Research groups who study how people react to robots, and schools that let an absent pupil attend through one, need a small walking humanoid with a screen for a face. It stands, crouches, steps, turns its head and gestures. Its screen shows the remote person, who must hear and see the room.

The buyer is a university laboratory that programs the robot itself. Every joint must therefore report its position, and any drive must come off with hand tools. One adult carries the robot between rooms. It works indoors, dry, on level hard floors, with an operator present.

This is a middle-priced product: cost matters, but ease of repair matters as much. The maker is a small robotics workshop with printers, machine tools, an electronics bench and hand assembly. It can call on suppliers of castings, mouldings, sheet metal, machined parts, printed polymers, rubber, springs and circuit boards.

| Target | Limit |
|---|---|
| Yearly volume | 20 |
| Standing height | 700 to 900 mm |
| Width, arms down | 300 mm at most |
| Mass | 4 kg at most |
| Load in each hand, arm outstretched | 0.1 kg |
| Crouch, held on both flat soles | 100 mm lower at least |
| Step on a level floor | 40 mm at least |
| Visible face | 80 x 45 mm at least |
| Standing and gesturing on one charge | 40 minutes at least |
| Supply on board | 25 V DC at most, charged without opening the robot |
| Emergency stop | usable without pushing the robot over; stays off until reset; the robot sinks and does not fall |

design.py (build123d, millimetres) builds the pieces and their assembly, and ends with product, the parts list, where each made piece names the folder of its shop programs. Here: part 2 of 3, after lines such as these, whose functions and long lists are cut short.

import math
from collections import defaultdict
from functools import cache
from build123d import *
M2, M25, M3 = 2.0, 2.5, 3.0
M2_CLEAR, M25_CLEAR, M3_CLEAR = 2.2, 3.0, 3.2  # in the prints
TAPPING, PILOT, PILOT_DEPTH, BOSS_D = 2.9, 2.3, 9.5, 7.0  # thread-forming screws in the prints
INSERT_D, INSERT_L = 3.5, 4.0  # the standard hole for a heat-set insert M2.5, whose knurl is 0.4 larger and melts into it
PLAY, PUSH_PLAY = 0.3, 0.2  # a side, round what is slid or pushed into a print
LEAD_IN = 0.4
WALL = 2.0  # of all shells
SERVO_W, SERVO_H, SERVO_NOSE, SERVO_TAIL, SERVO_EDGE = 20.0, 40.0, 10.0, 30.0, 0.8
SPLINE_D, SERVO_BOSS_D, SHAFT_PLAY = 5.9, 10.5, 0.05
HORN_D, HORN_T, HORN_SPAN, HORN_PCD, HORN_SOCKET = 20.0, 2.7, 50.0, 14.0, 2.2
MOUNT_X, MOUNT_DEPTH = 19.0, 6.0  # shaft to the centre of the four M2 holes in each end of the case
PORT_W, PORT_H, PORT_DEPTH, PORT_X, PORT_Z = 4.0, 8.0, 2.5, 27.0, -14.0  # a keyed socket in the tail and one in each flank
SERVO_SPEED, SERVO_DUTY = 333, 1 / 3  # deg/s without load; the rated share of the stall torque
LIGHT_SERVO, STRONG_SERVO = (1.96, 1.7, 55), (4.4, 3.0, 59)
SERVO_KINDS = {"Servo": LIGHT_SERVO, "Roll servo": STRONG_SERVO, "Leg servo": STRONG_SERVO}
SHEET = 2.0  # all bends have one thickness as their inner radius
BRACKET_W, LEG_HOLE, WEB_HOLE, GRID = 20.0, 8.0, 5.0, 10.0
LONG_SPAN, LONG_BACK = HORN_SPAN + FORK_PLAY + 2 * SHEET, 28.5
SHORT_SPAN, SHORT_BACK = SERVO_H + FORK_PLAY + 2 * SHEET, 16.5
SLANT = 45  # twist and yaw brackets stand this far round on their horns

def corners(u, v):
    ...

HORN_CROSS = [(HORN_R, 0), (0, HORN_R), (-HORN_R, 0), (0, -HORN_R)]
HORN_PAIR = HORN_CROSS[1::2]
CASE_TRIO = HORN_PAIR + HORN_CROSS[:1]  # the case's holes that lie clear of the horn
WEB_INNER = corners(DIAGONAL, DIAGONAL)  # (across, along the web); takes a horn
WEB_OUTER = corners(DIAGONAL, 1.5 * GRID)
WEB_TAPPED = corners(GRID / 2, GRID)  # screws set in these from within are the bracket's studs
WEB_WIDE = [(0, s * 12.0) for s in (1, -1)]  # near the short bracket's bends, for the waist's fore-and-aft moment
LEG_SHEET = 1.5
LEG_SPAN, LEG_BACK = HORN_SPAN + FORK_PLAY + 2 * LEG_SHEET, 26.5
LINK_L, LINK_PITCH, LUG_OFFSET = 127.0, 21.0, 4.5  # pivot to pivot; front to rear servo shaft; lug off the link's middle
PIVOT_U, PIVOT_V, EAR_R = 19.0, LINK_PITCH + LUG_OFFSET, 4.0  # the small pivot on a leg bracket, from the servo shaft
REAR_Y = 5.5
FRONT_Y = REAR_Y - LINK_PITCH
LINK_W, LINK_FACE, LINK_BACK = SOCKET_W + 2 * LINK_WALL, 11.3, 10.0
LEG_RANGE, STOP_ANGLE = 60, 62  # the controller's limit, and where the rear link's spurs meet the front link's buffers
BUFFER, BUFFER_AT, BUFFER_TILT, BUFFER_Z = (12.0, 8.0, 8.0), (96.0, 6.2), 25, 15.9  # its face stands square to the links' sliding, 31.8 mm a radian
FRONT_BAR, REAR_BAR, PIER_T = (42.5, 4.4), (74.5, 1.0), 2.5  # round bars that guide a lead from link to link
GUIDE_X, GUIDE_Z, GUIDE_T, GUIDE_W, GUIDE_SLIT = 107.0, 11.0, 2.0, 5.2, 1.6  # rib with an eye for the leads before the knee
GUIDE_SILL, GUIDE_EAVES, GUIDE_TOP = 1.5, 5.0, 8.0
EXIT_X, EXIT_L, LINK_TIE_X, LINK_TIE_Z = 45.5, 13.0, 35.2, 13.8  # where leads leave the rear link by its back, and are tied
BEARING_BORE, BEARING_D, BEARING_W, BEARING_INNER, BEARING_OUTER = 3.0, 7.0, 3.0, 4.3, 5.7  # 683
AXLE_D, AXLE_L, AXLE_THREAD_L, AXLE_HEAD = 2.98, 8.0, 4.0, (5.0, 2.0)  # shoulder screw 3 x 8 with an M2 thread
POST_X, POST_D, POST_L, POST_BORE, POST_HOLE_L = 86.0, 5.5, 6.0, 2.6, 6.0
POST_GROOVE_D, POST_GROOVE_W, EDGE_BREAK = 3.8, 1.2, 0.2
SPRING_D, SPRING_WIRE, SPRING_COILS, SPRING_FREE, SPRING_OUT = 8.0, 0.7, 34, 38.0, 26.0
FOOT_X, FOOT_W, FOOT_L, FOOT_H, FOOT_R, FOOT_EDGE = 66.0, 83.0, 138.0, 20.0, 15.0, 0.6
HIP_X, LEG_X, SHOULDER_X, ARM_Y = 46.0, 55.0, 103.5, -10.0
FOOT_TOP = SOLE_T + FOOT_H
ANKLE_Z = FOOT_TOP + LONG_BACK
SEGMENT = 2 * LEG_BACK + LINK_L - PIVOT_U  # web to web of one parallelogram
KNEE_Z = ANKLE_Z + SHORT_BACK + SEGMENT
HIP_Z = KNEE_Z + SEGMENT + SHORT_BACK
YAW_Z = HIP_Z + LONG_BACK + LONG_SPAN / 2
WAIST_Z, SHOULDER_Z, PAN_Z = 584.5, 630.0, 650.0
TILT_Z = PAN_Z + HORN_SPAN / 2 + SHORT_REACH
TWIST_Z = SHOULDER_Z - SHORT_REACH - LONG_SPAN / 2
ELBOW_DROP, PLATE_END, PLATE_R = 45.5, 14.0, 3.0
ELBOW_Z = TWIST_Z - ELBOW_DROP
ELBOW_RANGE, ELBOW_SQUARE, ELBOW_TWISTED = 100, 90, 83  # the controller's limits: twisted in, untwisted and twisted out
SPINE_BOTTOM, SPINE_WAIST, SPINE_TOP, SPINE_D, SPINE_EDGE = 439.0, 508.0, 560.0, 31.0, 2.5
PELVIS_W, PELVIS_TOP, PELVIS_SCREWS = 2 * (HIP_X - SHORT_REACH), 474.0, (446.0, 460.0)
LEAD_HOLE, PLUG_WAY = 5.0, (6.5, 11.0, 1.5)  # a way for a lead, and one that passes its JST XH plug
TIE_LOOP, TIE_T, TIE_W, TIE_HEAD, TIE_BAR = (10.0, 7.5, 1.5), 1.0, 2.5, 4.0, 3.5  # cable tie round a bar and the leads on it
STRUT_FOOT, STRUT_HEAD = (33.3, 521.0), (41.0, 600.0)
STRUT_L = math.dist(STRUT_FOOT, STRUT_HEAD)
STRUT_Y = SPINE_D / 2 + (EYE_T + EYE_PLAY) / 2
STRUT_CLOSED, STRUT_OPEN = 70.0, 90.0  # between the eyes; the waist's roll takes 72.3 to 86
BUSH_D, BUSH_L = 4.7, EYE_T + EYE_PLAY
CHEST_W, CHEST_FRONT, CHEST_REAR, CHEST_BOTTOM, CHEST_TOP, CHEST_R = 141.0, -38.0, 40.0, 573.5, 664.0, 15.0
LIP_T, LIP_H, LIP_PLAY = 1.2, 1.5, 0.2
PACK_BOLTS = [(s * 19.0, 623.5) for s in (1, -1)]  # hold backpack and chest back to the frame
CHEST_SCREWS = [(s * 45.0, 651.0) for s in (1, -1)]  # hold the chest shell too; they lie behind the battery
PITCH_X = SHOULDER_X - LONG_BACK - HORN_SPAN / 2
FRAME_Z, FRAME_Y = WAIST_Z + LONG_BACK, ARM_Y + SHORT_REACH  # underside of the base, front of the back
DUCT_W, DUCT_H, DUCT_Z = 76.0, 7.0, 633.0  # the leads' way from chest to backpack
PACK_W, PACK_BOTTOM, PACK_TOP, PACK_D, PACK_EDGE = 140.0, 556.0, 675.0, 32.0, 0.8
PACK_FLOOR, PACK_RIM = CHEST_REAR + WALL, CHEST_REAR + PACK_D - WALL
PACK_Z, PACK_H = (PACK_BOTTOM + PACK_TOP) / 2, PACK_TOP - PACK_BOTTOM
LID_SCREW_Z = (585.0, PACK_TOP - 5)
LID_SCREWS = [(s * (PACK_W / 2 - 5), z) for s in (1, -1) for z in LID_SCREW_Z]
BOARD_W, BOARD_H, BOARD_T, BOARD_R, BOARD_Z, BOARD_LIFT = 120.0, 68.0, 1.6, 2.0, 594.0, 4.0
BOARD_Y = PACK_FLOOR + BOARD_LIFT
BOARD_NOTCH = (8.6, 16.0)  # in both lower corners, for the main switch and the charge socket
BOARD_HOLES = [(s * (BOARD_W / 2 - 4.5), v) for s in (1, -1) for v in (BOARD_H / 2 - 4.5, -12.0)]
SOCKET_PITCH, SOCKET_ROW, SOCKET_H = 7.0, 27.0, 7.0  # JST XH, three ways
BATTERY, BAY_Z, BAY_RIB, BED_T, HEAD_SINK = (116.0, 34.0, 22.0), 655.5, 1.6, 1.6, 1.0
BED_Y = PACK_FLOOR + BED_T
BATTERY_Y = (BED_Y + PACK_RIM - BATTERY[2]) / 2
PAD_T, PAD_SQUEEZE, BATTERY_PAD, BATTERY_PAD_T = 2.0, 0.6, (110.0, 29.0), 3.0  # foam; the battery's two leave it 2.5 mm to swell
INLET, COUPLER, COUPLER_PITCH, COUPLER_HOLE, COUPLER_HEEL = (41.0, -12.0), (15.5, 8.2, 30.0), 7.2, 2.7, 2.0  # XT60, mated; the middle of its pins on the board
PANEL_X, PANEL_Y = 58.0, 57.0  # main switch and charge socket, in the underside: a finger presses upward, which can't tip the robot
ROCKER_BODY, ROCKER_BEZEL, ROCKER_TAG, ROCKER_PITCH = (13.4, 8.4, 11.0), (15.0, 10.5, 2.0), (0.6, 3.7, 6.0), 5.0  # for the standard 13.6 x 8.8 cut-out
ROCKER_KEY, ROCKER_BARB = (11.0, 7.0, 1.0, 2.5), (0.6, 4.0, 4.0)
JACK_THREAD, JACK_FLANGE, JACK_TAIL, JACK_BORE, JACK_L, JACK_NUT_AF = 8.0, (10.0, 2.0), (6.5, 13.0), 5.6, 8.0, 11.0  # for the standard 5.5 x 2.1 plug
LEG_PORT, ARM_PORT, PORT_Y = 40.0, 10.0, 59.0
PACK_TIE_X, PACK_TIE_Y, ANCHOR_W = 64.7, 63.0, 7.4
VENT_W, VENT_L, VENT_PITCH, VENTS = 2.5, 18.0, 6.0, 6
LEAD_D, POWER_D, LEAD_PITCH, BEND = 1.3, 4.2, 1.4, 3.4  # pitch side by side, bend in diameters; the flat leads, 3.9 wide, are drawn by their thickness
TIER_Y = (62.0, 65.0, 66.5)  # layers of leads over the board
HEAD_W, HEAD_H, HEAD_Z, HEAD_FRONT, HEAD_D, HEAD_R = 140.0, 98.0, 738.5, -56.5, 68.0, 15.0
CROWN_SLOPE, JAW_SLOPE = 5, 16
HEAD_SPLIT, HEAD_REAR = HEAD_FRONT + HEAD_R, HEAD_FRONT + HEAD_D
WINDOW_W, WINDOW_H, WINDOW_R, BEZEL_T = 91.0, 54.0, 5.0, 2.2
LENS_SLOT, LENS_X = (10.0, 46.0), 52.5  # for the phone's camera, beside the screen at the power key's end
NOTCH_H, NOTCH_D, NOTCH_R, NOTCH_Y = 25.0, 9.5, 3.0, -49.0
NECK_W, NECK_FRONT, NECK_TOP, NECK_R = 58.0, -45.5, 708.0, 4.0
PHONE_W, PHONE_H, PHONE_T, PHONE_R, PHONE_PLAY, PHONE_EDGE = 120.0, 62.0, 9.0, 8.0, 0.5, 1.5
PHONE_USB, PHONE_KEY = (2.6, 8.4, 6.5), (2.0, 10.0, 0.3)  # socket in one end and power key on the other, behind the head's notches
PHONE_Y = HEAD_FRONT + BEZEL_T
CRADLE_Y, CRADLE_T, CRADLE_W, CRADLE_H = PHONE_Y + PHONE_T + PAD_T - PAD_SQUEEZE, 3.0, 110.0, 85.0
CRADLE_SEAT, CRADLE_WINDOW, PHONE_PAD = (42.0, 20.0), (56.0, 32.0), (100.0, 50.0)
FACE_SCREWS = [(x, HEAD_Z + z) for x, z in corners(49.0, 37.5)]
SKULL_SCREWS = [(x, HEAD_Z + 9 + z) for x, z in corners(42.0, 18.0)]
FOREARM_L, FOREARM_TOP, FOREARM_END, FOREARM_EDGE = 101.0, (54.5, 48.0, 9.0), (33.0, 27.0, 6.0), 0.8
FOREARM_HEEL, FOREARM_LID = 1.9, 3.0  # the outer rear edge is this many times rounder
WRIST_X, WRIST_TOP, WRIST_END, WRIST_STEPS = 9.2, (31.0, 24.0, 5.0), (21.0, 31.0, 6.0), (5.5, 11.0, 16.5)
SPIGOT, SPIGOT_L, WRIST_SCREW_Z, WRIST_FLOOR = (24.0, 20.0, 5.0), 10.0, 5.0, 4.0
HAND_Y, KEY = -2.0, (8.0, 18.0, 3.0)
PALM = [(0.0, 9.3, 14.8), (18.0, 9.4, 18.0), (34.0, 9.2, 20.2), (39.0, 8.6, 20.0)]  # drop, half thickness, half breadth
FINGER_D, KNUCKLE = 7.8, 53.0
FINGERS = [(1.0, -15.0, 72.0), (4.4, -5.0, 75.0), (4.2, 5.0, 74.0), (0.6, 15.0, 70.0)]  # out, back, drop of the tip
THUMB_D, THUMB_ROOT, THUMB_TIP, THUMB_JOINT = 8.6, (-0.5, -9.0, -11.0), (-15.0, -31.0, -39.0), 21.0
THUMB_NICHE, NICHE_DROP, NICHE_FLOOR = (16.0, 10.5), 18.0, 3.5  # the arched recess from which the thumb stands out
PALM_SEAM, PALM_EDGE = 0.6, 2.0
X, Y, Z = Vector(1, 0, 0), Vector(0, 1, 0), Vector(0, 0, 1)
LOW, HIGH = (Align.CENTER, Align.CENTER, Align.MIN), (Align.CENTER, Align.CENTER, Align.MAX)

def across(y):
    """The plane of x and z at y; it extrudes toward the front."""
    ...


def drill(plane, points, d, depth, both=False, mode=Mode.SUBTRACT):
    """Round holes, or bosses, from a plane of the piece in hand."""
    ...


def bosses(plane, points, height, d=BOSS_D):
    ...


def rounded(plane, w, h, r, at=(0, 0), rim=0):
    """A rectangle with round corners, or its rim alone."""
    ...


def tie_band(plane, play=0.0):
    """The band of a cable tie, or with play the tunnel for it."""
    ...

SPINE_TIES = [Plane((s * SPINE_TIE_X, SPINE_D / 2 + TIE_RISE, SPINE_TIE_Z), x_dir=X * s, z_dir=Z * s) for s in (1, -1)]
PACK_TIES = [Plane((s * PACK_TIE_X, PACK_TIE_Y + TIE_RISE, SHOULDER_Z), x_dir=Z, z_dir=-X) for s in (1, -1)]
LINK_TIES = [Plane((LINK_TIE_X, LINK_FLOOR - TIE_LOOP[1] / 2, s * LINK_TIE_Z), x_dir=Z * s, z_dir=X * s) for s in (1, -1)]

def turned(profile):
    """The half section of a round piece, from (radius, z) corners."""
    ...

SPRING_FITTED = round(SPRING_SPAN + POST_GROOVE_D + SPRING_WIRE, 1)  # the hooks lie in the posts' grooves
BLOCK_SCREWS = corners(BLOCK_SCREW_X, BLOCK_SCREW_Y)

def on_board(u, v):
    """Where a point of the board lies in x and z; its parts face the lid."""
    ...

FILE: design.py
@cache
def make_backpack():
    floor, mid, underside = across(PACK_FLOOR), (0, PACK_Z), Plane.XY.offset(PACK_BOTTOM)
    bay = BATTERY[0] + 2 * (PLAY + BAY_RIB), BATTERY[1] + 2 * (PLAY + BAY_RIB), BAY_RIB + PLAY, (0, BAY_Z)
    with BuildPart() as pack:
        extrude(rounded(across(CHEST_REAR), PACK_W, PACK_H, PACK_EDGE, mid), amount=CHEST_REAR - PACK_RIM)
        extrude(rounded(floor, PACK_W - 2 * WALL, PACK_H - 2 * WALL, PACK_EDGE, mid), amount=-PACK_D, mode=Mode.SUBTRACT)
        bosses(floor, LID_SCREWS, PACK_FLOOR - PACK_RIM, BOSS_D + 1)
        drill(across(PACK_RIM), LID_SCREWS, INSERT_D, INSERT_L + WALL)
        bosses(floor, [on_board(*p) for p in BOARD_HOLES], -BOARD_LIFT)
        drill(across(BOARD_Y), [on_board(*p) for p in BOARD_HOLES], INSERT_D, BOARD_LIFT + WALL - 0.6)
        # The battery's bay: a flat bed above the screw heads, and a wall as high as the rim, which takes a blow on the lid
        extrude(rounded(floor, *bay), amount=-BED_T)
        extrude(rounded(floor, *bay, BAY_RIB), amount=PACK_FLOOR - PACK_RIM)
        drill(across(BED_Y), CHEST_SCREWS, BOSS_D - 1, BED_T + HEAD_SINK)
        with Locations((on_board(*INLET)[0], BED_Y, BAY_Z - BATTERY[1] / 2)):  # notch for its wires and a finger
            Box(COUPLER[0], PACK_D, 2 * (PLAY + BAY_RIB), align=(Align.CENTER, Align.MIN, Align.CENTER), mode=Mode.SUBTRACT)
        with BuildSketch(underside):
            with Locations((-PANEL_X, PANEL_Y)):
                Rectangle(ROCKER_BODY[1] + 2 * PUSH_PLAY, ROCKER_BODY[0] + LIP_PLAY)
            with Locations((PANEL_X, PANEL_Y)):
                Circle(JACK_THREAD / 2 + PUSH_PLAY)
        extrude(amount=WALL, mode=Mode.SUBTRACT)
        with BuildSketch(floor):  # posts to which the arms' leads are tied
            with Locations(*[(s * PACK_TIE_X, SHOULDER_Z) for s in (1, -1)]):
                Rectangle(ANCHOR_W, TIE_LOOP[0])
        extrude(amount=PACK_FLOOR - PACK_TIE_Y)
        for plane in PACK_TIES:
            tie_band(plane, PLAY)
        drill(floor, CHEST_SCREWS, M3_CLEAR, WALL)
        drill(floor, PACK_BOLTS, M25_CLEAR, WALL)
        extrude(rounded(floor, DUCT_W, DUCT_H, PLATE_R, (0, DUCT_Z)), amount=WALL, mode=Mode.SUBTRACT)
        with Locations((0, PACK_RIM, PACK_BOTTOM)):  # the leads of legs and arms are laid into notches in the rim
            Box(LEG_PORT, 2 * (PACK_RIM - PORT_Y), 3 * WALL, mode=Mode.SUBTRACT)
        with Locations(*[(s * PACK_W / 2, PACK_RIM, SHOULDER_Z) for s in (1, -1)]):
            Box(3 * WALL, 2 * (PACK_RIM - PACK_TIE_Y), ARM_PORT, mode=Mode.SUBTRACT)
    return pack.part


@cache
def make_backpack_lid():
    """No wire is fixed to it."""
    inside, (low, high) = across(PACK_RIM), LID_SCREW_Z
    with BuildPart() as lid:
        extrude(rounded(inside, PACK_W, PACK_H, PACK_EDGE, (0, PACK_Z)), amount=-WALL)
        with BuildSketch(inside):  # ribs that locate it in the rim
            with Locations(*[(0, PACK_Z + s * (PACK_H / 2 - WALL - PLAY - LIP_T / 2)) for s in (1, -1)]):
                Rectangle(PACK_W - 6 * BOSS_D, LIP_T)
            with Locations(*[(s * (PACK_W / 2 - WALL - PLAY - LIP_T / 2), (low + high) / 2) for s in (1, -1)]):
                Rectangle(LIP_T, high - low - 2 * BOSS_D)
        extrude(amount=LIP_H)
        drill(inside, LID_SCREWS, M25_CLEAR, -WALL)
        with BuildSketch(inside):  # vents behind the lower and upper halves of the board
            with Locations(*[(x, BOARD_Z + z) for x, z in corners(PACK_W / 4, BOARD_H / 3)]):
                with GridLocations(VENT_PITCH, 0, VENTS, 1):
                    SlotOverall(VENT_L, VENT_W, rotation=90)
        extrude(amount=-WALL, mode=Mode.SUBTRACT)
    return lid.part


@cache
def make_controller_board():
    with BuildPart() as board:
        with BuildSketch() as outline:
            Rectangle(BOARD_W, BOARD_H)
            with Locations(*[(s * BOARD_W / 2, -BOARD_H / 2) for s in (1, -1)]):
                Rectangle(2 * BOARD_NOTCH[0], 2 * BOARD_NOTCH[1], mode=Mode.SUBTRACT)
            fillet(outline.vertices(), BOARD_R)
        extrude(amount=BOARD_T)
        drill(Plane.XY, BOARD_HOLES, M3_CLEAR, BOARD_T)
        drill(Plane.XY, [(INLET[0] + s * COUPLER_PITCH / 2, INLET[1]) for s in (1, -1)], COUPLER_HOLE, BOARD_T)
    return board.part


@cache
def make_battery():
    """Three pouch cells and their protection board in one sleeve."""
    with BuildPart() as battery:
        Box(*BATTERY, align=LOW)
        fillet(battery.edges().filter_by(Axis.X), WALL)
    return battery.part


@cache
def make_pad(size, t):
    with BuildPart() as pad:
        extrude(rounded(Plane.XY, *size, PLATE_R), amount=t)
    return pad.part


def make_phone_pad():
    return make_pad(PHONE_PAD, PAD_T)


def make_battery_pad():
    return make_pad(BATTERY_PAD, BATTERY_PAD_T)


@cache
def make_battery_coupler():
    """The header that lies on the board, with the battery's plug in it; the wires leave at the top."""
    with BuildPart() as body:
        Box(*COUPLER, align=LOW)
        chamfer(body.edges().filter_by(Axis.Z).group_by(Axis.X)[0], WALL)
    return body.part


@cache
def make_charge_socket():
    """The panel's face lies at z = 0."""
    (flange, rise), (tail, length), r, bore = JACK_FLANGE, JACK_TAIL, JACK_THREAD / 2, JACK_BORE / 2
    with BuildPart() as jack:
        revolve(turned([(0, -length), (tail / 2, -length), (tail / 2, -JACK_L), (r, -JACK_L), (r, 0), (flange / 2, 0), (flange / 2, rise),
                        (bore, rise), (bore, -JACK_L), (1, -JACK_L), (1, 0), (0, 0)]), Axis.Z)
    return jack.part


@cache
def make_cable_tie():
    with BuildPart() as tie:
        tie_band(Plane.XY)
        with Locations((TIE_LOOP[0] / 2 + TIE_HEAD / 2, (TIE_LOOP[1] - TIE_HEAD) / 2 + PLAY)):
            Box(TIE_HEAD, TIE_HEAD, TIE_HEAD)
    return tie.part


@cache
def make_main_switch():
    (length, breadth, low, high), face = ROCKER_KEY, ROCKER_BEZEL[2]
    with BuildPart() as switch:
        Box(*ROCKER_BEZEL, align=LOW)
        Box(*ROCKER_BODY, align=HIGH)
        with Locations(*[(s * ROCKER_PITCH / 2, 0, -ROCKER_BODY[2]) for s in (1, -1)]):
            Box(*ROCKER_TAG, align=HIGH)
        with BuildSketch(Plane.XZ):
            Polygon((-length / 2, face), (length / 2, face), (length / 2, face + high), (0, face + low), (-length / 2, face + low), align=None)
        extrude(amount=breadth / 2, both=True)
        for s in (1, -1):  # barbs that spring out behind the panel
            (out, wide, long), side = ROCKER_BARB, s * ROCKER_BODY[0] / 2
            with BuildSketch(Plane.XZ):
                Polygon((side, -WALL), (side + s * out, -WALL), (side, -WALL - long), align=None)
            extrude(amount=wide / 2, both=True)
    return switch.part


# ================================================================ head
@cache
def head_form(inset):
    """The head's skin, or what lies inset within it: a wedge with all edges rounded."""
    r, run, half = HEAD_R - inset, HEAD_D - 2 * HEAD_R, HEAD_H / 2 - HEAD_R
    crown, jaw = (run * math.tan(math.radians(a)) for a in (CROWN_SLOPE, JAW_SLOPE))
    with BuildPart() as form:
        with BuildSketch(Plane.YZ):
            Polygon((HEAD_SPLIT, HEAD_Z - half), (HEAD_SPLIT + run, HEAD_Z - half + jaw), (HEAD_SPLIT + run, HEAD_Z + half - crown), (HEAD_SPLIT, HEAD_Z + half), align=None)
            offset(amount=r, kind=Kind.INTERSECTION)
        extrude(amount=HEAD_W / 2 - inset, both=True)
        fillet(form.edges(), r)
    return form.part


def neck_opening():
    depth = HEAD_REAR + HEAD_R - NECK_FRONT
    return rounded(Plane.XY.offset(NECK_TOP), NECK_W, depth, NECK_R, (0, NECK_FRONT + depth / 2))


@cache
def make_head_face():
    skin, room, mid = head_form(0), head_form(WALL), (0, HEAD_Z)
    w, h, r = PHONE_W + 2 * PHONE_PLAY, PHONE_H + 2 * PHONE_PLAY, PHONE_R + PHONE_PLAY
    with BuildPart() as face:
        add(skin)
        add(room, mode=Mode.SUBTRACT)
        split(bisect_by=across(HEAD_SPLIT), keep=Keep.TOP)
        extrude(rounded(across(PHONE_Y + PHONE_T), w + 2 * LIP_T, h + 2 * LIP_T, r + LIP_T, mid), amount=PHONE_T + LEAD_IN)  # the phone's nest
        bosses(across(CRADLE_Y), FACE_SCREWS, CRADLE_Y - PHONE_Y + LEAD_IN)
        extrude(rounded(across(PHONE_Y), w, h, r, mid), amount=-HEAD_R, mode=Mode.SUBTRACT)
        drill(across(CRADLE_Y), FACE_SCREWS, PILOT, PILOT_DEPTH)
        extrude(rounded(across(PHONE_Y), WINDOW_W, WINDOW_H, WINDOW_R, mid), amount=HEAD_R, mode=Mode.SUBTRACT)
        extrude(rounded(across(PHONE_Y), *LENS_SLOT, NOTCH_R, (LENS_X, HEAD_Z)), amount=HEAD_R, mode=Mode.SUBTRACT)
        extrude(rounded(Plane.YZ, NOTCH_D, NOTCH_H, NOTCH_R, (NOTCH_Y, HEAD_Z)), amount=HEAD_W, both=True, mode=Mode.SUBTRACT)
        extrude(neck_opening(), amount=-HEAD_H, mode=Mode.SUBTRACT)
    return face.part


@cache
def make_head_back():
    skin, room, seam, mid = head_form(0), head_form(WALL), across(HEAD_SPLIT), (0, HEAD_Z)
    with BuildPart() as back:
        add(skin)
        add(room, mode=Mode.SUBTRACT)
        split(bisect_by=seam, keep=Keep.BOTTOM)
        for inset, depth in ((WALL / 2, -LIP_H), (WALL + LIP_PLAY, LIP_H)):  # band and lip
            extrude(rounded(seam, HEAD_W - 2 * inset, HEAD_H - 2 * inset, HEAD_R - inset, mid, WALL + LIP_PLAY + LIP_T - inset), amount=depth)
        extrude(neck_opening(), amount=-HEAD_H, mode=Mode.SUBTRACT)
        drill(across(HEAD_REAR), SKULL_SCREWS, M3_CLEAR, WALL)
    return back.part


CRADLE_INSERTS = [(v, TILT_Z + u) for u, v in WEB_OUTER]


@cache
def make_phone_cradle():
    """Clamps the phone in the face, and carries the head on the tilt bracket."""
    front, seat = across(CRADLE_Y), ARM_Y - LONG_BACK
    with BuildPart() as cradle:
        extrude(rounded(front, CRADLE_W, CRADLE_H, PHONE_R, (0, HEAD_Z)), amount=-CRADLE_T)
        extrude(rounded(front, *CRADLE_SEAT, PLATE_R, (0, TILT_Z)), amount=CRADLE_Y - seat)
        bosses(front, SKULL_SCREWS, CRADLE_Y - HEAD_REAR + WALL)
        extrude(rounded(front, *CRADLE_WINDOW, PHONE_R, (0, HEAD_Z + PHONE_R)), amount=-CRADLE_T, mode=Mode.SUBTRACT)
        drill(front, FACE_SCREWS, M3_CLEAR, -CRADLE_T)
        drill(across(HEAD_REAR - WALL), SKULL_SCREWS, PILOT, PILOT_DEPTH)
        drill(across(seat), CRADLE_INSERTS, INSERT_D, seat - CRADLE_Y)
    return cradle.part


@cache
def make_phone():
    with BuildPart() as phone:
        extrude(rounded(Plane.XY, PHONE_W, PHONE_H, PHONE_R), amount=-PHONE_T)
        fillet(phone.faces().sort_by(Axis.Z)[0].edges(), PHONE_EDGE)
        for s, (t, w, depth), mode in ((-1, PHONE_USB, Mode.SUBTRACT), (1, PHONE_KEY, Mode.ADD)):
            with BuildSketch(Plane.YZ.offset(s * PHONE_W / 2)):
                with Locations((0, -PHONE_T / 2)):
                    SlotOverall(w, t)
            extrude(amount=depth, mode=mode)
    return phone.part


# ================================================================ forearm and hand
def forearm_section(z, x, size, inset=0.0):
    w, d, r = size[0] - 2 * inset, size[1] - 2 * inset, size[2] - inset
    with BuildSketch(Plane.XY.offset(z)) as outline:
        with Locations((x, 0)):
            Rectangle(w, d)
        heel, *others = sorted(outline.vertices(), key=lambda v: -v.X - v.Y)
        fillet(others, r)
        fillet(outline.vertices().sort_by_distance(tuple(heel))[0], size[2] * FOREARM_HEEL - inset)
    return outline.sketch


@cache
def make_left_forearm():
    """Its top lies at z = 0 under the elbow bracket; +x is away from the body."""
    end, rear = Plane.XY.offset(-FOREARM_L), across(FOREARM_END[1] / 2)
    screw, holes = [(WRIST_X, WRIST_SCREW_Z - FOREARM_L)], [(v, u) for u, v in WEB_OUTER]
    with BuildPart() as forearm:
        loft([forearm_section(0, 0, FOREARM_TOP), forearm_section(-FOREARM_L, WRIST_X, FOREARM_END)])
        fillet(forearm.faces().sort_by(Axis.Z)[-1].edges(), FOREARM_EDGE)
        share = 1 - (SPIGOT_L + 1) / FOREARM_L
        lower = tuple(a + (b - a) * share for a, b in zip(FOREARM_TOP, FOREARM_END))
        loft([forearm_section(-FOREARM_LID, 0, FOREARM_TOP, WALL + LEAD_IN), forearm_section(-FOREARM_L * share, WRIST_X * share, lower, WALL)], mode=Mode.SUBTRACT)
        extrude(rounded(end, SPIGOT[0] + 2 * PLAY, SPIGOT[1] + 2 * PLAY, SPIGOT[2] + PLAY, (WRIST_X, 0)), amount=SPIGOT_L + WALL, mode=Mode.SUBTRACT)
        bosses(Plane.XY.offset(-WALL), holes, WALL - PILOT_DEPTH)
        drill(Plane.XY, holes, PILOT, -PILOT_DEPTH)
        drill(rear, screw, BOSS_D - 1, -WALL)  # spot face
        drill(rear, screw, M3_CLEAR, 3 * WALL)
    return forearm.part


def mirrored(left):
    with BuildPart() as right:
        add(left)
        mirror(about=Plane.YZ, mode=Mode.REPLACE)
    return right.part


@cache
def make_right_forearm():
    return mirrored(make_left_forearm())


@cache
def make_wrist_collar():
    """Its shoulder lies at z = 0 under the forearm."""
    neck, flare, end = WRIST_STEPS
    hand = (0, HAND_Y)
    with BuildPart() as wrist:
        extrude(rounded(Plane.XY, *SPIGOT), amount=SPIGOT_L)
        chamfer(wrist.faces().sort_by(Axis.Z)[-1].edges(), 2 * LEAD_IN)
        extrude(rounded(Plane.XY, *WRIST_TOP), amount=-neck)
        loft([rounded(Plane.XY.offset(-neck), *WRIST_TOP), rounded(Plane.XY.offset(-flare), *WRIST_END, hand)])
        extrude(rounded(Plane.XY.offset(-flare), *WRIST_END, hand), amount=flare - end)
        extrude(rounded(Plane.XY.offset(-end), KEY[0] + 2 * PLAY, KEY[1] + 2 * PLAY, PLATE_R + PLAY, hand), amount=KEY[2] + PLAY, mode=Mode.SUBTRACT)
        drill(Plane.XY, [hand], M3_CLEAR, -end)
        drill(Plane.XY.offset(KEY[2] + WRIST_FLOOR - end), [hand], BOSS_D - 1, SPIGOT_L + end)
        drill(across(SPIGOT[1] / 2), [(0, WRIST_SCREW_Z)], PILOT, PILOT_DEPTH)
    return wrist.part


def digit(root, tip, d, joint):
    """A finger: two phalanges with a crease between them, and a round tip."""
    way, r = Vector(tip) - Vector(root), d / 2
    length, axis = way.length, Axis(root, way)
    with BuildPart() as finger:
        with BuildSketch(Plane(root, z_dir=way.cross(X), x_dir=way)):
            with BuildLine():
                Polyline((length, 0), (0, 0), (0, r - PLAY), (joint - 1, r - PLAY), (joint, r - 2 * PLAY), (joint + 1.5, r), (length - r, r))
                RadiusArc((length - r, r), (length, 0), r)
            make_face()
        revolve(axis=axis)
    return finger.part


@cache
def make_left_hand():
    """Its top lies at z = 0 under the wrist collar; the fingers are fixed."""
    root, out = PALM[-2][0], (Vector(*THUMB_TIP[:2]) - Vector(*THUMB_ROOT[:2])).normalized()
    digits = [digit((x, y, -root), (x, y, -tip), FINGER_D, KNUCKLE - root) for x, y, tip in FINGERS] + [digit(THUMB_ROOT, THUMB_TIP, THUMB_D, THUMB_JOINT)]
    with BuildPart() as hand:
        for drop, a, b in PALM:
            with BuildSketch(Plane.XY.offset(-drop)):
                Ellipse(a, b)
        loft()
        chamfer(hand.faces().sort_by(Axis.Z)[-1].edges(), PALM_SEAM)
        fillet(hand.faces().sort_by(Axis.Z)[0].edges(), PALM_EDGE)
        with BuildSketch(Plane(Vector(*THUMB_ROOT[:2], -NICHE_DROP) + out * NICHE_FLOOR, x_dir=Z, z_dir=out)):
            SlotOverall(*THUMB_NICHE)
        extrude(amount=THUMB_D, mode=Mode.SUBTRACT)
        add(digits)
        extrude(rounded(Plane.XY, KEY[0], KEY[1], PLATE_R), amount=KEY[2])
        drill(Plane.XY.offset(KEY[2]), [(0, 0)], PILOT, -PILOT_DEPTH - 1)
    return hand.part


@cache
def make_right_hand():
    return mirrored(make_left_hand())


# ================================================================ standard parts
SCREW_HEADS = {"ISO7045 M2": (2.0, 4.0, 1.6), "ISO7380 M2.5": (2.5, 4.7, 1.4), "ISO7380 M3": (3.0, 5.7, 1.65), "TAPPING 2.9": (TAPPING, 5.5, 2.4)}


@cache
def make_screw(standard):
    kind, length = standard.split("x")
    (d, head, h), length = SCREW_HEADS[kind], float(length)
    tip, cone = (0.3, 2.3) if "TAPPING" in kind else (0.38 * d, 0.12 * d)
    rim = h * (0.15 if "7380" in kind else 0.45)
    with BuildPart() as screw:
        revolve(turned([(0, -length), (tip, -length), (d / 2, cone - length), (d / 2, 0), (head / 2, 0), (head / 2, rim), (0.4 * head, (rim + h) / 2 + 0.1), (0.26 * head, h), (0, h)]), Axis.Z)
        with BuildSketch(Plane.XY.offset(h)):
            if "7380" in kind:
                RegularPolygon(0.32 * d, 6, major_radius=False)
            else:
                Rectangle(0.45 * head, 0.12 * head)
                Rectangle(0.12 * head, 0.45 * head)
        extrude(amount=-0.6 * h, mode=Mode.SUBTRACT)
    return screw.part


@cache
def make_shoulder_screw():
    (head, h), r, end, c = AXLE_HEAD, AXLE_D / 2, -AXLE_L - AXLE_THREAD_L, EDGE_BREAK
    with BuildPart() as screw:
        revolve(turned([(0, end), (M2 / 2 - c, end), (M2 / 2, end + c), (M2 / 2, -AXLE_L), (r - c, -AXLE_L), (r, c - AXLE_L), (r, 0),
                        (head / 2, 0), (head / 2, h - c), (head / 2 - c, h), (0, h)]), Axis.Z)
        with BuildSketch(Plane.XY.offset(h)):
            RegularPolygon(M2 / 2, 6, major_radius=False)
        extrude(amount=-0.6 * h, mode=Mode.SUBTRACT)
    return screw.part


@cache
def make_ring(outer, inner, h):
    with BuildPart() as ring:
        Cylinder(outer / 2, h, align=LOW)
        Hole(inner / 2)
    return ring.part


@cache
def make_bearing_outer_ring():
    """With its balls and shields."""
    with BuildPart() as ring:
        add(make_ring(BEARING_D, BEARING_OUTER, BEARING_W))
        with Locations((0, 0, PLAY)):
            add(make_ring(BEARING_OUTER, BEARING_INNER + 2 * SHAFT_PLAY, BEARING_W - 2 * PLAY))
    return ring.part


@cache
def make_insert():
    with BuildPart() as insert:
        Cylinder(INSERT_D / 2, INSERT_L, align=HIGH)
        Hole(M25 / 2)
    return insert.part


# ================================================================ where each copy goes, and in which order
# Every machine screw and nut goes on with a threadlocker that is safe on plastics, but for those of the lid and the board.
places, bodies = defaultdict(list), {"pelvis": []}
order, joins, joints, loops, drives, springs, tools = [], [], [], [], [], [], []
servos = {}
SIDES = {1: "left", -1: "right"}


def seat(origin, x, z):
    return Location(Plane(origin, x_dir=x, z_dir=z))


def facing(origin, z):
    return Location(Plane(origin, z_dir=z))


def spot(place, *point):
    return (place * Pos(*point)).position


def way_of(place, *way):
    return spot(place, *way) - place.position


def numbers(vector):
    return [round(v, 4) for v in vector]


def copy(piece, body, place=Location()):
    places[piece].append(place)
    name = f"{piece}-{len(places[piece])}"
    bodies.setdefault(body, []).append(name)
    return name


def put(names, way=None, travel=60):
    names = [names] if isinstance(names, str) else list(names)
    return [{"put": names} | ({"from": numbers(way), "travel": travel} if way else {})]


def unit(name, steps, way, travel=80):
    """What is built aside, and then goes on as one."""
    return [{"group": name, "steps": steps}] + put("@" + name, way, travel)


def fasten(piece, body, points, way, travel=16):
    return put([copy(piece, body, facing(p, way)) for p in points], way, travel)


def on_web(place, back, holes):
    return [spot(place, back, u, v) for u, v in holes]


def bolt(screw, nut, body, place, head, grip, holes):
    """Screws through a bracket's web from x = head, with nuts grip further on."""
    way = way_of(place, 1, 0, 0) * math.copysign(1, grip)
    return fasten(screw, body, on_web(place, head, holes), -way) + fasten(nut, body, on_web(place, head + grip, holes), way, 8)

class Servo:
    """A servo whose case belongs to one body and whose horn to another; the horn's holes are clocked toward clock."""

    def __init__(self, name, at, tail, shaft, body, driven, clock, kind="Servo"):
        self.kind = kind
        self.name, self.at, self.tail, self.shaft, self.body, self.driven = name, Vector(at), tail, shaft, body, driven
        self.place, self.horn = seat(at, tail, shaft), seat(at, clock, shaft)
        self.parts = [copy(kind + " case", body, self.place), copy(kind + " output", driven, self.horn)]
        servos[name] = self

    def short_bracket(self, web=None):
        self.short = seat(self.at + self.tail * MOUNT_X, web or self.tail, self.shaft)
        return copy("Short bracket", self.body, self.short)

    def studded_bracket(self, web=None):
        """The short bracket with four screws locked in its tapped web from within, so that their nuts need no key to hold against."""
        steps = put(self.short_bracket(web))
        return steps + fasten("Screw M2.5x6", self.body, on_web(self.short, SHORT_BACK - SHEET, WEB_TAPPED), way_of(self.short, -1, 0, 0), 30)

    def nuts(self, grip=SHEET):
        return fasten("Nut M2.5", self.body, on_web(self.short, SHORT_BACK + grip, WEB_TAPPED), way_of(self.short, 1, 0, 0), 8)

    def long_bracket(self):
        return copy("Long bracket", self.driven, self.horn)

    def mount(self, way, span=SHORT_SPAN):
        steps, holes = put(self.parts, way), CASE_TRIO if SERVO_KINDS[self.kind] == STRONG_SERVO else HORN_PAIR
        for s in (1, -1):
            steps += fasten("Case screw M2x6", self.body, [spot(self.place, MOUNT_X + u, v, s * span / 2) for u, v in holes], self.shaft * s)
        return steps

    def screw_horn(self, screw="Screw M3x5", face=LONG_SPAN / 2):
        """The screws' heads bear at `face` from the servo's middle."""
        return fasten(screw, self.driven, [spot(self.horn, u, v, face) for u, v in HORN_CROSS], self.shaft)

    def screw_idler(self, screw="Screw M3x5", face=LONG_SPAN / 2):
        return fasten(screw, self.driven, [spot(self.horn, u, v, -face) for u, v in HORN_PAIR], -self.shaft)

    def screw_both(self, *how):
        return self.screw_horn(*how) + self.screw_idler(*how)

    def axis(self, on, moves, axis, span, **more):
        joints.append({"name": self.name, "type": "hinge", "on": on, "moves": moves, "at": numbers(self.at), "axis": numbers(axis), "range": span, **more})
        stall = SERVO_KINDS[self.kind][0]
        drives.append({"joint": self.name, "by": self.parts, "rated": round(SERVO_DUTY * stall, 2), "peak": stall, "speed": SERVO_SPEED, "brake": False})


def slanted(u, v):
    return u * math.cos(math.radians(SLANT)) + v * math.sin(math.radians(SLANT))


# ---------------------------------------------------------------- pelvis and spine
order += put(copy("Pelvis block", "pelvis"))
for s, side in SIDES.items():
    out = X * s
    yaw = Servo(f"{side} hip yaw", (s * HIP_X, 0, YAW_Z), -out, -Z, "pelvis", f"{side} hip yoke", slanted(out, Y))
    roll = Servo(f"{side} hip roll", (s * HIP_X, 0, HIP_Z), out, -Y, f"{side} hip", f"{side} hip yoke", Z, "Roll servo")
    order += put(yaw.short_bracket(), out) + fasten("Tapping screw 9.5", "pelvis", on_web(yaw.short, SHORT_BACK - SHEET, WEB_INNER), out, 40) + yaw.mount(out)
    order += put(yaw.long_bracket(), slanted(out, Y)) + yaw.screw_idler() + put(roll.long_bracket(), -Z) + yaw.screw_horn("Screw M3x8", LONG_SPAN / 2 + SHEET)
    yaw.axis("pelvis", yaw.driven, Z * s, [-30, 30])
    roll.axis(roll.driven, roll.body, -Y * s, [-10, 25], after={f"{SIDES[-s]} hip roll": 5, f"{side} shoulder roll": 20})  # the other leg and the arm give way
waist = Servo("waist roll", (0, 0, WAIST_Z), -Z, -Y, "pelvis", "chest", Z, "Roll servo")
order += put(copy("Spine", "pelvis"), Z) + fasten("Tapping screw 13", "pelvis", [(0, SPINE_D / 2, z) for z in PELVIS_SCREWS], Y)
order += put(waist.short_bracket(), Z) + fasten("Tapping screw 9.5", "pelvis", on_web(waist.short, SHORT_BACK - SHEET, WEB_INNER + WEB_WIDE), Z, 40) + waist.mount(Z)
waist.axis("pelvis", "chest", Y, [-10, 10])


# ---------------------------------------------------------------- legs
class Link:
    """A leg link with its servo, which drives it against the bracket on body `base`; its lugs turn on body `tip`."""

    def __init__(self, name, s, y, z, tail, base, tip):
        self.name, self.tip, self.face = name, tip, Y * math.copysign(1, y)
        self.servo = Servo(name, (s * LEG_X, y, z), tail, X * s, name, base, -tail, "Leg servo")
        self.place = seat(self.servo.at, tail, tail.cross(-self.face))
        self.bracket = seat(self.servo.at, -tail, tail.cross(self.face))
        self.pivot, self.post = spot(self.place, LINK_L, -LUG_OFFSET, 0), spot(self.place, POST_X, 0, 0)

    def build(self, way):
        front = self.face.Y < 0
        self.piece = link = copy("Leg link" if front else "Rear leg link", self.name, self.place)
        steps = put(link)
        if front:
            buffers = [copy("Leg buffer", self.name, self.place * Pos(*BUFFER_AT, z - BUFFER[2] / 2) * Rot(Z=-BUFFER_TILT)) for z in (BUFFER_Z, -BUFFER_Z)]
            joins.extend([buffer, link, "glue"] for buffer in buffers)
            steps += put(buffers, -self.face, 20)
        for out in (X, -X):
            bearing = facing(self.pivot + out * (LINK_W / 2 - BEARING_W), out)
            rings = [copy("Bearing outer ring", self.name, bearing), copy("Bearing inner ring", self.tip, bearing)]
            side = facing(self.post + out * (LINK_W / 2), out)
            insert = copy("Insert M2.5", self.name, side)
            steps += put(rings, out, 10) + put(insert, out, 10) + put(copy("Spring post", self.name, side), out, 10)
            steps += fasten("Screw M2.5x10", self.name, [spot(side, 0, 0, POST_L)], out)
            joins.extend([[rings[0], link, "glue"], [insert, link, "press"]])
        return unit(self.name + " link", steps + self.servo.mount(-self.face, LINK_W), way)

    def screw_horns(self):
        return self.servo.screw_both("Screw M3x4", LEG_SPAN / 2)

    def screw_lugs(self):
        steps = put([copy("Pivot spacer", self.tip, facing(self.pivot + out * (HORN_SPAN / 2), -out)) for out in (X, -X)], self.face, 20)
        for out in (X, -X):
            steps += fasten("Shoulder screw 3x8", self.tip, [self.pivot + out * (LEG_SPAN / 2)], out)
            steps += fasten("Axle nut", self.tip, [self.pivot + out * (LINK_W / 2 - BEARING_W)], -out, 8)
        return steps

    def tie(self, side):
        """Where the tie of the lane on that side lies."""
        return self.place * Location(LINK_TIES[way_of(self.place, 0, 0, 1).dot(side) < 0])

    def lane(self, side, *corners):
        """A lead's run in the lane on that side; each corner is x and y of the link, and how far from its middle."""
        return self.name, *[spot(self.place, x, y, 0) + side * z for x, y, z in corners]


def roll_unit(servo, link):
    """A leg bracket that carries a roll servo on its back."""
    inward = link.servo.tail
    steps = servo.studded_bracket(inward) + put(copy("Leg bracket", servo.body, link.bracket), inward)
    return steps + servo.nuts(LEG_SHEET) + servo.mount(-inward)


def parallelogram(name, upper, lower, axis):
    """The axis `name` swings `upper` on its servo; `lower` has the second servo.

    The second is slaved to the first: with its motor off, the leg is bent once and its angle is read back every 5 degrees. The controller
    sends it that angle, and trims it in steps of 0.24 degrees until both report the same load. Both are listed as drives, and always move together:
    2.9 N m rated and 8.8 at stall, against 1.6 in the deepest squat, 2.2 on one leg at 30 degrees and 3.5 at 60."""
    a, b = upper.servo, lower.servo
    a.name, b.name = name, name + " second servo"
    a.axis(a.driven, upper.name, axis, [0, LEG_RANGE])
    joints.append({"name": name + " pivot", "type": "hinge", "on": upper.name, "moves": upper.tip, "at": numbers(upper.pivot), "axis": numbers(-axis)})
    b.axis(b.driven, lower.name, axis, [0, LEG_RANGE])
    loops.append({"between": [lower.name, lower.tip], "at": numbers(lower.pivot), "axis": numbers(axis)})
    steps, line = [], (lower.post - upper.post).normalized()
    for out in (X, -X):
        start, end = upper.post + out * SPRING_OUT, lower.post + out * SPRING_OUT
        spring = copy("Leg spring", upper.name, seat((start + end) / 2 - line * (SPRING_FITTED / 2), X.cross(line), line))
        springs.append({"copy": spring, "from": [upper.name, numbers(start)], "to": [lower.name, numbers(end)]})
        steps += put(spring, out, 20)
    return steps


links = {}
for s, side in SIDES.items():
    hip, knee, ankle, foot = (f"{side} {part}" for part in ("hip", "knee", "ankle", "foot"))
    thigh_rear = Link(f"{side} thigh rear", s, REAR_Y, KNEE_Z + SEGMENT - LEG_BACK, -Z, hip, knee)
    thigh_front = Link(f"{side} thigh front", s, FRONT_Y, KNEE_Z + LEG_BACK, Z, knee, hip)
    shin_front = Link(f"{side} shin front", s, FRONT_Y, KNEE_Z - LEG_BACK, -Z, knee, ankle)
    shin_rear = Link(f"{side} shin rear", s, REAR_Y, KNEE_Z - SEGMENT + LEG_BACK, Z, ankle, knee)
    links[s] = thigh_rear, thigh_front, shin_front, shin_rear
    roll, tilt = servos[f"{side} hip roll"], Servo(f"{side} ankle roll", (s * HIP_X, 0, ANKLE_Z), X * s, -Y, ankle, foot, -Z, "Roll servo")
    leg = roll_unit(roll, thigh_rear)  # each leg is built aside, where a driver reaches both its flanks
    leg += thigh_rear.build(Y) + thigh_rear.screw_horns() + thigh_front.build(-Y) + thigh_front.screw_lugs()
    halves = [copy("Leg bracket", knee, link.bracket) for link in (thigh_front, shin_front)]
    knee_holes, guard = [(REAR_Y + u, v) for u, v in corners(GRID, GRID / 2)], copy("Edge guard", knee, Pos(s * LEG_X, FRONT_Y + PIVOT_V, KNEE_Z))
    block = put(halves[0]) + put(halves[1], -Z) + bolt("Screw M2.5x6", "Nut M2.5", knee, thigh_front.bracket, LEG_BACK - LEG_SHEET, 2 * LEG_SHEET, knee_holes)
    joins += [[guard, half, "glue"] for half in halves]
    leg += unit(knee + " block", block + put(guard, Y, 20), -Z) + thigh_front.screw_horns() + thigh_rear.screw_lugs()
    leg += shin_front.build(-Y) + shin_front.screw_horns() + shin_rear.build(Y) + shin_rear.screw_lugs()
    leg += unit(ankle + " unit", roll_unit(tilt, shin_rear), -Z) + shin_rear.screw_horns() + shin_front.screw_lugs()
    plate, sole = copy("Foot", foot, seat((s * FOOT_X, 0, FOOT_TOP), X * s, Z)), copy("Sole", foot, Pos(s * FOOT_X, 0, 0))
    joins.append([sole, plate, "glue"])
    shoe = put(plate) + put(sole, -Z) + put(tilt.long_bracket(), Z) + fasten("Tapping screw 9.5", foot, on_web(tilt.horn, LONG_BACK - SHEET, WEB_OUTER), Z, 50)
    leg += unit(foot + " unit", shoe, -Z) + tilt.screw_both()
    leg += parallelogram(f"{side} thigh", thigh_rear, thigh_front, -X) + parallelogram(f"{side} shin", shin_front, shin_rear, X)
    order += unit(f"{side} leg", leg, -Z) + roll.screw_both()
    tilt.axis(ankle, foot, -Y * s, [-20, 20])

# ---------------------------------------------------------------- chest
pan = Servo("neck pan", (0, ARM_Y, PAN_Z), Y, Z, "chest", "neck", slanted(X, Y))
pitches = {s: Servo(f"{side} shoulder pitch", (s * PITCH_X, ARM_Y, SHOULDER_Z), Y, X * s, "chest", f"{side} shoulder", slanted(Y, Z)) for s, side in SIDES.items()}
core = put(copy("Chest frame", "chest")) + put(waist.long_bracket(), -Z) + bolt("Screw M3x8", "Nut M3", "chest", waist.horn, LONG_BACK + SHEET, -2 * SHEET, WEB_OUTER)
core += put([copy("Strut block", "chest", seat((0, 0, 0), X * s, Z)) for s in SIDES], -Z)
core += fasten("Tapping screw 9.5", "chest", [(x, y, FRAME_Z + SHEET) for x, y in BLOCK_SCREWS], Z, 70)
for servo in (pan, *pitches.values()):
    core += unit(servo.name + " unit", servo.studded_bracket() + servo.mount(-Y), -Y) + servo.nuts()
order += unit("chest core", core, Z) + waist.screw_both()

for s, side in SIDES.items():
    for f, row in ((-1, "front"), (1, "rear")):
        name = f"{side} {row} strut"
        foot, head = (Vector(s * x, f * STRUT_Y, z) for x, z in (STRUT_FOOT, STRUT_HEAD))
        line = (head - foot).normalized()
        place = seat(foot, Y.cross(line), line)
        order += put([copy("Strut plunger", name + " plunger", place), copy("Strut barrel", name + " barrel", place)], Y * f, 30)
        for eye, body in ((foot, "pelvis"), (head, "chest")):
            order += put(copy("Strut bush", body, facing(eye - Y * f * BUSH_L / 2, Y * f)), Y * f, 20)
            order += fasten("Tapping screw 13", body, [eye + Y * f * BUSH_L / 2], Y * f, 20)
        joints.append({"name": name + " eye", "type": "hinge", "on": "pelvis", "moves": name + " plunger", "at": numbers(foot), "axis": [0, 1, 0]})
        joints.append({"name": name, "type": "slide", "on": name + " plunger", "moves": name + " barrel", "at": numbers(foot), "axis": numbers(line),
                       "range": numbers([STRUT_CLOSED - STRUT_L, STRUT_OPEN - STRUT_L])})
        loops.append({"between": [name + " barrel", "chest"], "at": numbers(head), "axis": [0, 1, 0]})

front = put(copy("Chest shell", "chest")) + put(copy("Stop button", "chest", seat((0, CHEST_FRONT, SHOULDER_Z), X, -Y)), -Y, 20)
front += put(copy("Button nut", "chest", seat((0, CHEST_FRONT + WALL, SHOULDER_Z), X, Y)), Y, 70)
board, pack = seat((0, BOARD_Y, BOARD_Z), -X, Y), copy("Backpack", "chest")
inserts = [copy("Insert M2.5", "chest", facing(p, Y)) for p in [spot(board, u, v, 0) for u, v in BOARD_HOLES] + [(x, PACK_RIM, z) for x, z in LID_SCREWS]]
joins += [[insert, pack, "press"] for insert in inserts]
rocker, jack = copy("Main switch", "chest", seat((-PANEL_X, PANEL_Y, PACK_BOTTOM), Y, -Z)), copy("Charge socket", "chest", seat((PANEL_X, PANEL_Y, PACK_BOTTOM), Y, -Z))
joins.append([rocker, pack, "snap"])
box = put(pack) + put(inserts, Y, 40) + put([rocker, jack], -Z, 30) + put(copy("Socket nut", "chest", seat((PANEL_X, PANEL_Y, PACK_BOTTOM + WALL), Y, Z)), Z, 14)
order += put(copy("Chest back", "chest"), Y) + unit("backpack", box, Y)
order += fasten("Screw M2.5x20", "chest", [(x, PACK_FLOOR, z) for x, z in PACK_BOLTS], Y, 50) + fasten("Nut M2.5", "chest", [(x, FRAME_Y, z) for x, z in PACK_BOLTS], -Y, 60)
order += unit("chest front", front, -Y, 100) + fasten("Tapping screw 25", "chest", [(x, PACK_FLOOR - HEAD_SINK, z) for x, z in CHEST_SCREWS], Y)


# ---------------------------------------------------------------- arms
def elbow_limit(twist):
    """How far the controller lets the elbow bend. The forearm would meet the twist bracket at 106 degrees with the arm twisted 20 in, at 93 untwisted,
    and at 86 at the worst outward twist. With the elbow bent further, the same rule holds the twist back."""
    return min(max(ELBOW_SQUARE - twist / 2, ELBOW_TWISTED), ELBOW_RANGE)


for s, side in SIDES.items():
    out, x, pitch = X * s, s * SHOULDER_X, pitches[s]
    shoulder, upper, lower, forearm = (f"{side} {part}" for part in ("shoulder", "upper arm", "lower upper arm", "forearm"))
    roll = Servo(f"{side} shoulder roll", (x, ARM_Y, SHOULDER_Z), -Z, -Y, upper, shoulder, -out)
    twist = Servo(f"{side} arm twist", (x, ARM_Y, TWIST_Z), Y, Z, lower, upper, slanted(out, -Y))
    elbow = Servo(f"{side} elbow", (x, ARM_Y, ELBOW_Z), Y, out, lower, forearm, -Z)
    order += put(roll.long_bracket(), out) + pitch.screw_horn()
    arm = twist.studded_bracket() + twist.mount(-Y) + put(twist.long_bracket(), slanted(out, -Y)) + twist.screw_idler()
    arm += put(roll.short_bracket(), Z) + twist.screw_horn("Screw M3x8", LONG_SPAN / 2 + SHEET) + roll.mount(Z)
    arm += put(copy("Arm plate", lower, seat((x, FRAME_Y + SHEET, ELBOW_Z + ELBOW_DROP / 2), X, -Y)), Y) + twist.nuts()
    arm += unit(f"{side} elbow unit", elbow.studded_bracket() + elbow.mount(-Y), -Y) + elbow.nuts()
    wrist = Vector(x + s * WRIST_X, ARM_Y, ELBOW_Z - LONG_BACK - FOREARM_L)
    palm = wrist + Vector(0, HAND_Y, -WRIST_STEPS[2])
    hand = put(copy("Wrist collar", forearm, Pos(wrist))) + put(copy(f"{side.title()} hand", forearm, Pos(palm)), -Z)
    hand += fasten("Tapping screw 13", forearm, [palm + Z * (KEY[2] + WRIST_FLOOR)], Z, 40)
    shell = put(copy(f"{side.title()} forearm", forearm, Pos(x, ARM_Y, ELBOW_Z - LONG_BACK))) + unit(f"{side} hand unit", hand, -Z)
    shell += fasten("Tapping screw 9.5", forearm, [wrist + Vector(0, FOREARM_END[1] / 2, WRIST_SCREW_Z)], Y)
    shell += put(elbow.long_bracket(), Z) + fasten("Tapping screw 9.5", forearm, on_web(elbow.horn, LONG_BACK - SHEET, WEB_OUTER), Z, 50)
    arm += unit(forearm + " unit", shell, -Z) + elbow.screw_both()
    order += unit(f"{side} arm", arm, out) + roll.screw_both()
    pitch.axis("chest", shoulder, -X, [-45, 135])
    roll.axis(shoulder, upper, -Y * s, [0, 120])
    twist.axis(upper, lower, Z * s, [-80, 80])
    elbow.axis(lower, forearm, -X, [0, ELBOW_RANGE], after={twist.name: 2 * (ELBOW_SQUARE - ELBOW_RANGE)})  # within elbow_limit
    tools.append({"on": f"{side.title()} hand-1", "at": numbers(palm - Z * KNUCKLE), "payload_kg": 0.1})

# ---------------------------------------------------------------- neck and head
nod = Servo("neck tilt", (0, ARM_Y, TILT_Z), -Z, X, "neck", "head", -Y)
order += put(nod.short_bracket(), Z) + pan.screw_horn() + nod.mount(Z)
cradle = copy("Phone cradle", "head")
inserts = [copy("Insert M2.5", "head", facing((x, ARM_Y - LONG_BACK, z), Y)) for x, z in CRADLE_INSERTS]
pad = copy("Phone pad", "head", seat((0, CRADLE_Y, HEAD_Z), X, -Y))
joins += [[insert, cradle, "press"] for insert in inserts] + [[pad, cradle, "glue"]]
carrier = put(cradle) + put(inserts, Y) + put(pad, -Y) + put(nod.long_bracket(), Y) + fasten("Screw M2.5x6", "head", on_web(nod.horn, LONG_BACK - SHEET, WEB_OUTER), Y, 50)
face = put(copy("Head face", "head")) + put(copy("Phone", "head", seat((0, PHONE_Y, HEAD_Z), X, -Y)), Y) + unit("phone carrier", carrier, Y)
face += fasten("Tapping screw 9.5", "head", [(x, CRADLE_Y + CRADLE_T, z) for x, z in FACE_SCREWS], Y, 70)
order += unit("face", face, -Y) + nod.screw_both() + put(copy("Head back", "head"), Y, 80)
order += fasten("Tapping screw 9.5", "head", [(x, HEAD_REAR, z) for x, z in SKULL_SCREWS], Y)
pan.axis("chest", "neck", Z, [-80, 80])
nod.axis("neck", "head", X, [-25, 25])


# ---------------------------------------------------------------- backpack: filled and closed last, when all leads are laid
inlet_x, inlet_z = on_board(*INLET)
COUPLER_Y, COUPLER_TOP = BOARD_Y + BOARD_T + COUPLER[1] / 2, inlet_z - COUPLER_HEEL + COUPLER[2]
controller, coupler = copy("Controller board", "chest", board), copy("Battery coupler", "chest", Pos(inlet_x, COUPLER_Y, inlet_z - COUPLER_HEEL))
joins.append([coupler, controller, "solder"])
order += unit("controller", put(controller) + put(coupler, Y), Y) + fasten("Screw M2.5x6", "chest", [spot(board, u, v, BOARD_T) for u, v in BOARD_HOLES], Y, 40)
ties = [(Location(plane), "pelvis", "Spine-1") for plane in SPINE_TIES] + [(Location(plane), "chest", pack) for plane in PACK_TIES]
for s, (thigh_rear, _, _, shin_rear) in links.items():
    ties += [(link.tie(side), link.name, link.piece) for link, side in ((thigh_rear, -X * s), (thigh_rear, X * s), (shin_rear, X * s))]
for place, body, anchor in ties:
    tie = copy("Cable tie", body, place)
    joins.append([tie, anchor, "tie"])
    order.append({"put": [tie], "in_place": "tied"})
battery, lid = copy("Battery", "chest", seat((0, BATTERY_Y, BAY_Z), X, Y)), copy("Backpack lid", "chest")
for name, piece, y, way in (("padded battery", battery, BED_Y, Y), ("lid", lid, PACK_RIM, -Y)):
    pad = copy("Battery pad", "chest", seat((0, y, BAY_Z), X, way))
    joins.append([pad, piece, "glue"])
    order += unit(name, put(piece) + put(pad, -Y), Y)
order += fasten("Screw M2.5x6", "chest", [(x, PACK_RIM + WALL, z) for x, z in LID_SCREWS], Y)


# ================================================================ electrics
# Rail 11.1 V, 60 A: the battery (3S LiPo, 80 A) feeds the servos directly, by two 4 mm2 wires and the XT60 coupler J1 (30 A, 60 A peak). The protection
#   board in its sleeve balances the cells, reads their thermistor, and opens on a short, on heat and on a flat cell.
# Three servo rails, each behind a 20 A fuse and a MOSFET switch. A strong servo takes 3 A at stall and a light one 1.7 A; at rated torque a third of that.
#   F1, Q1: waist, arms and neck, 1 strong and 10 light, 20 A at stall; a three-core lead each to J11 to J21, on bus 1.
#   F2, Q2 and F3, Q3: a leg each, 6 strong and 1 light, 19.7 A at stall; a three-core lead each to J22 to J28 and J29 to J35, on buses 2 and 3.
#   Each lead has its own slow 3 A fuse, F11 to F35, which bears a stall for good, and opens within 2 minutes at 6 A and 3 seconds at 9 A.
#   All 25 stalled take 59.4 A, and all at their rating 19.8 A. Standing and gesturing take about 2 A, for 50 minutes; walking 6 A, for 17.
# Each servo has its own driver and angle sensor, reports angle, load and temperature, and wakes with its motor off. No axis has a holding brake, and there is no fan.
# Braking: a rail that is switched off is shorted through 0.47 ohm (Q6 to Q8, R21 to R23), so that its servos, driven backward, work as generators.
#   The legs then sink at 2.2 rad/s at most, with 1.8 A in each resistor, onto their rubber buffers. These give 5 degrees under 65 N each, and a pivot bearing
#   takes about 70 N of its 110. The brakes draw on the battery, so the robot is crouched before that is unplugged.
# Logic rail 11.1 V, 0.1 A: slow 1.5 A fuse F4, two leads from J3 to the main switch, then a diode and a reservoir for the Nano, whose own converter works down to 5 V.
#   The Nano (RP2040 Connect, with radio and tilt sensor) reads the battery: at 10.5 V the face warns, and at 10.2 V the robot crouches onto the stops of its legs and drops the servo rails.
# Stops: each cuts and brakes all three rails by the gate line of Q1 to Q3, without the Nano. The rails hold themselves on, so letting go restarts nothing:
#   the Nano arms them when the user confirms on the face, and takes up each servo where it lies.
#   Key fob, in the operator's hand and not drawn: it signals continuously, and receiver A2 and Q9 drop the hold when it is pressed or has been silent for 0.5 s.
#     It is the stop for a standing robot, which 3.8 N on the chest would tip.
#   Chest button, two leads to J2: for a robot that sits, lies or is held, or with the other hand behind the backpack.
#   Main switch: pressed upward, it tips the robot only from 19 N.
# Charge socket: two leads to J4, then fuse F5 and a diode to the battery; it takes a 12.6 V 2 A charger with the lid shut.
# Phone (screen, camera, microphone, speaker): on its own cell, and linked to the Nano by Bluetooth. One notch of the head reaches its USB socket, the other its power key.
# The leads (22 AWG, 3 A) have a keyed plug at each end: at the servo in whichever socket is clear of its bracket, at the board a JST XH, reached with the lid off.
# The plugs are not drawn
cables = []
BEHIND_FRAME, FLANK_Y = FRAME_Y + SHEET + LEAD_HOLE - WALL, ARM_Y + PORT_X


def cable(*runs, d=LEAD_D, finish="white plastic"):
    """Each run is a body and the corners of a way on it; between two runs the cable hangs free."""
    through = []
    for body, *points in runs:
        points = [Vector(p) for p in points]
        ways = [(b - a).normalized() for a, b in zip(points, points[1:])]
        stops = [(points[0], ways[0])]
        for corner, before, after in zip(points[1:], ways, ways[1:]):
            r, half = BEND * d, math.radians(before.get_angle(after)) / 2
            middle = corner + (after - before).normalized() * r * (1 / math.cos(half) - 1), (before + after).normalized()
            stops += [(corner - before * r * math.tan(half), before), middle, (corner + after * r * math.tan(half), after)]
        stops.append((points[-1], ways[-1]))
        through += [[body, numbers(p), numbers(way)] for p, way in stops]
    cables.append({"d": d, "finish": finish, "through": through})


def port(name, flank=None):
    """The floor of a servo's socket: that in its tail, or, where a bracket's web covers the tail, that in the flank that faces this way."""
    place = servos[name].place
    return spot(place, PORT_X, 0, PORT_Z) + flank * (SERVO_W / 2 - PORT_DEPTH) if flank else spot(place, SERVO_TAIL - PORT_DEPTH, 0, PORT_Z)


def plug(place, tier=0):
    """The last corner over a socket of the board, and the socket's mouth."""
    x, z = on_board(*place)
    return (x, TIER_Y[tier], z), (x, BOARD_Y + BOARD_T + SOCKET_H, z)


def through_duct(place):
    """From behind the chest frame to a socket in the board's upper row."""
    x = on_board(*place)[0]
    return (x, BEHIND_FRAME, DUCT_Z), (x, TIER_Y[0], DUCT_Z), *plug(place)


# In the legs the leads lie flat, their width along the joints' axes, in layers: they bend the easy way, and any slack bows within the lane, 4 mm from the cheeks.
# They are threaded down the rear links by their servo plugs, and plugged in before each servo is seated.
LANE, SLOT_X = -PORT_Z, (REAR_BAR[0] + POST_X) / 2


def under_bars(layer):
    return -(BEND * LEAD_D + (2 - layer) * LEAD_PITCH)


def on_back(layer):
    return -LINK_FACE - (layer + 0.6) * LEAD_PITCH


def to_knee(layer):
    """From under the spring's bar in a rear link, up through the eye. Set so high, the eyes keep each half of the way over the knee within 3 mm of one length."""
    y = GUIDE_SILL + (layer + 0.6) * LEAD_PITCH
    return [(POST_X + 6, under_bars(layer), LANE - 1), (GUIDE_X - 5, y, GUIDE_Z), (GUIDE_X + 2, y, GUIDE_Z)]


def to_loop(layer):
    """From a rear link's tie out into the free loop behind hip or ankle, which is 9 mm or more longer than the worst pose needs."""
    return [(LINK_TIE_X - 7, on_back(layer), LANE), (0, on_back(layer) - 18, LANE)]


def to_exit(layer, outside):
    """From under the bars of a rear link, out through its back."""
    x = EXIT_X - layer * LEAD_PITCH / 2
    return [(REAR_BAR[0] - 4, under_bars(layer), LANE), (x + 4.5, under_bars(layer), LANE), (x - 2.5, on_back(outside), LANE), *to_loop(outside)]
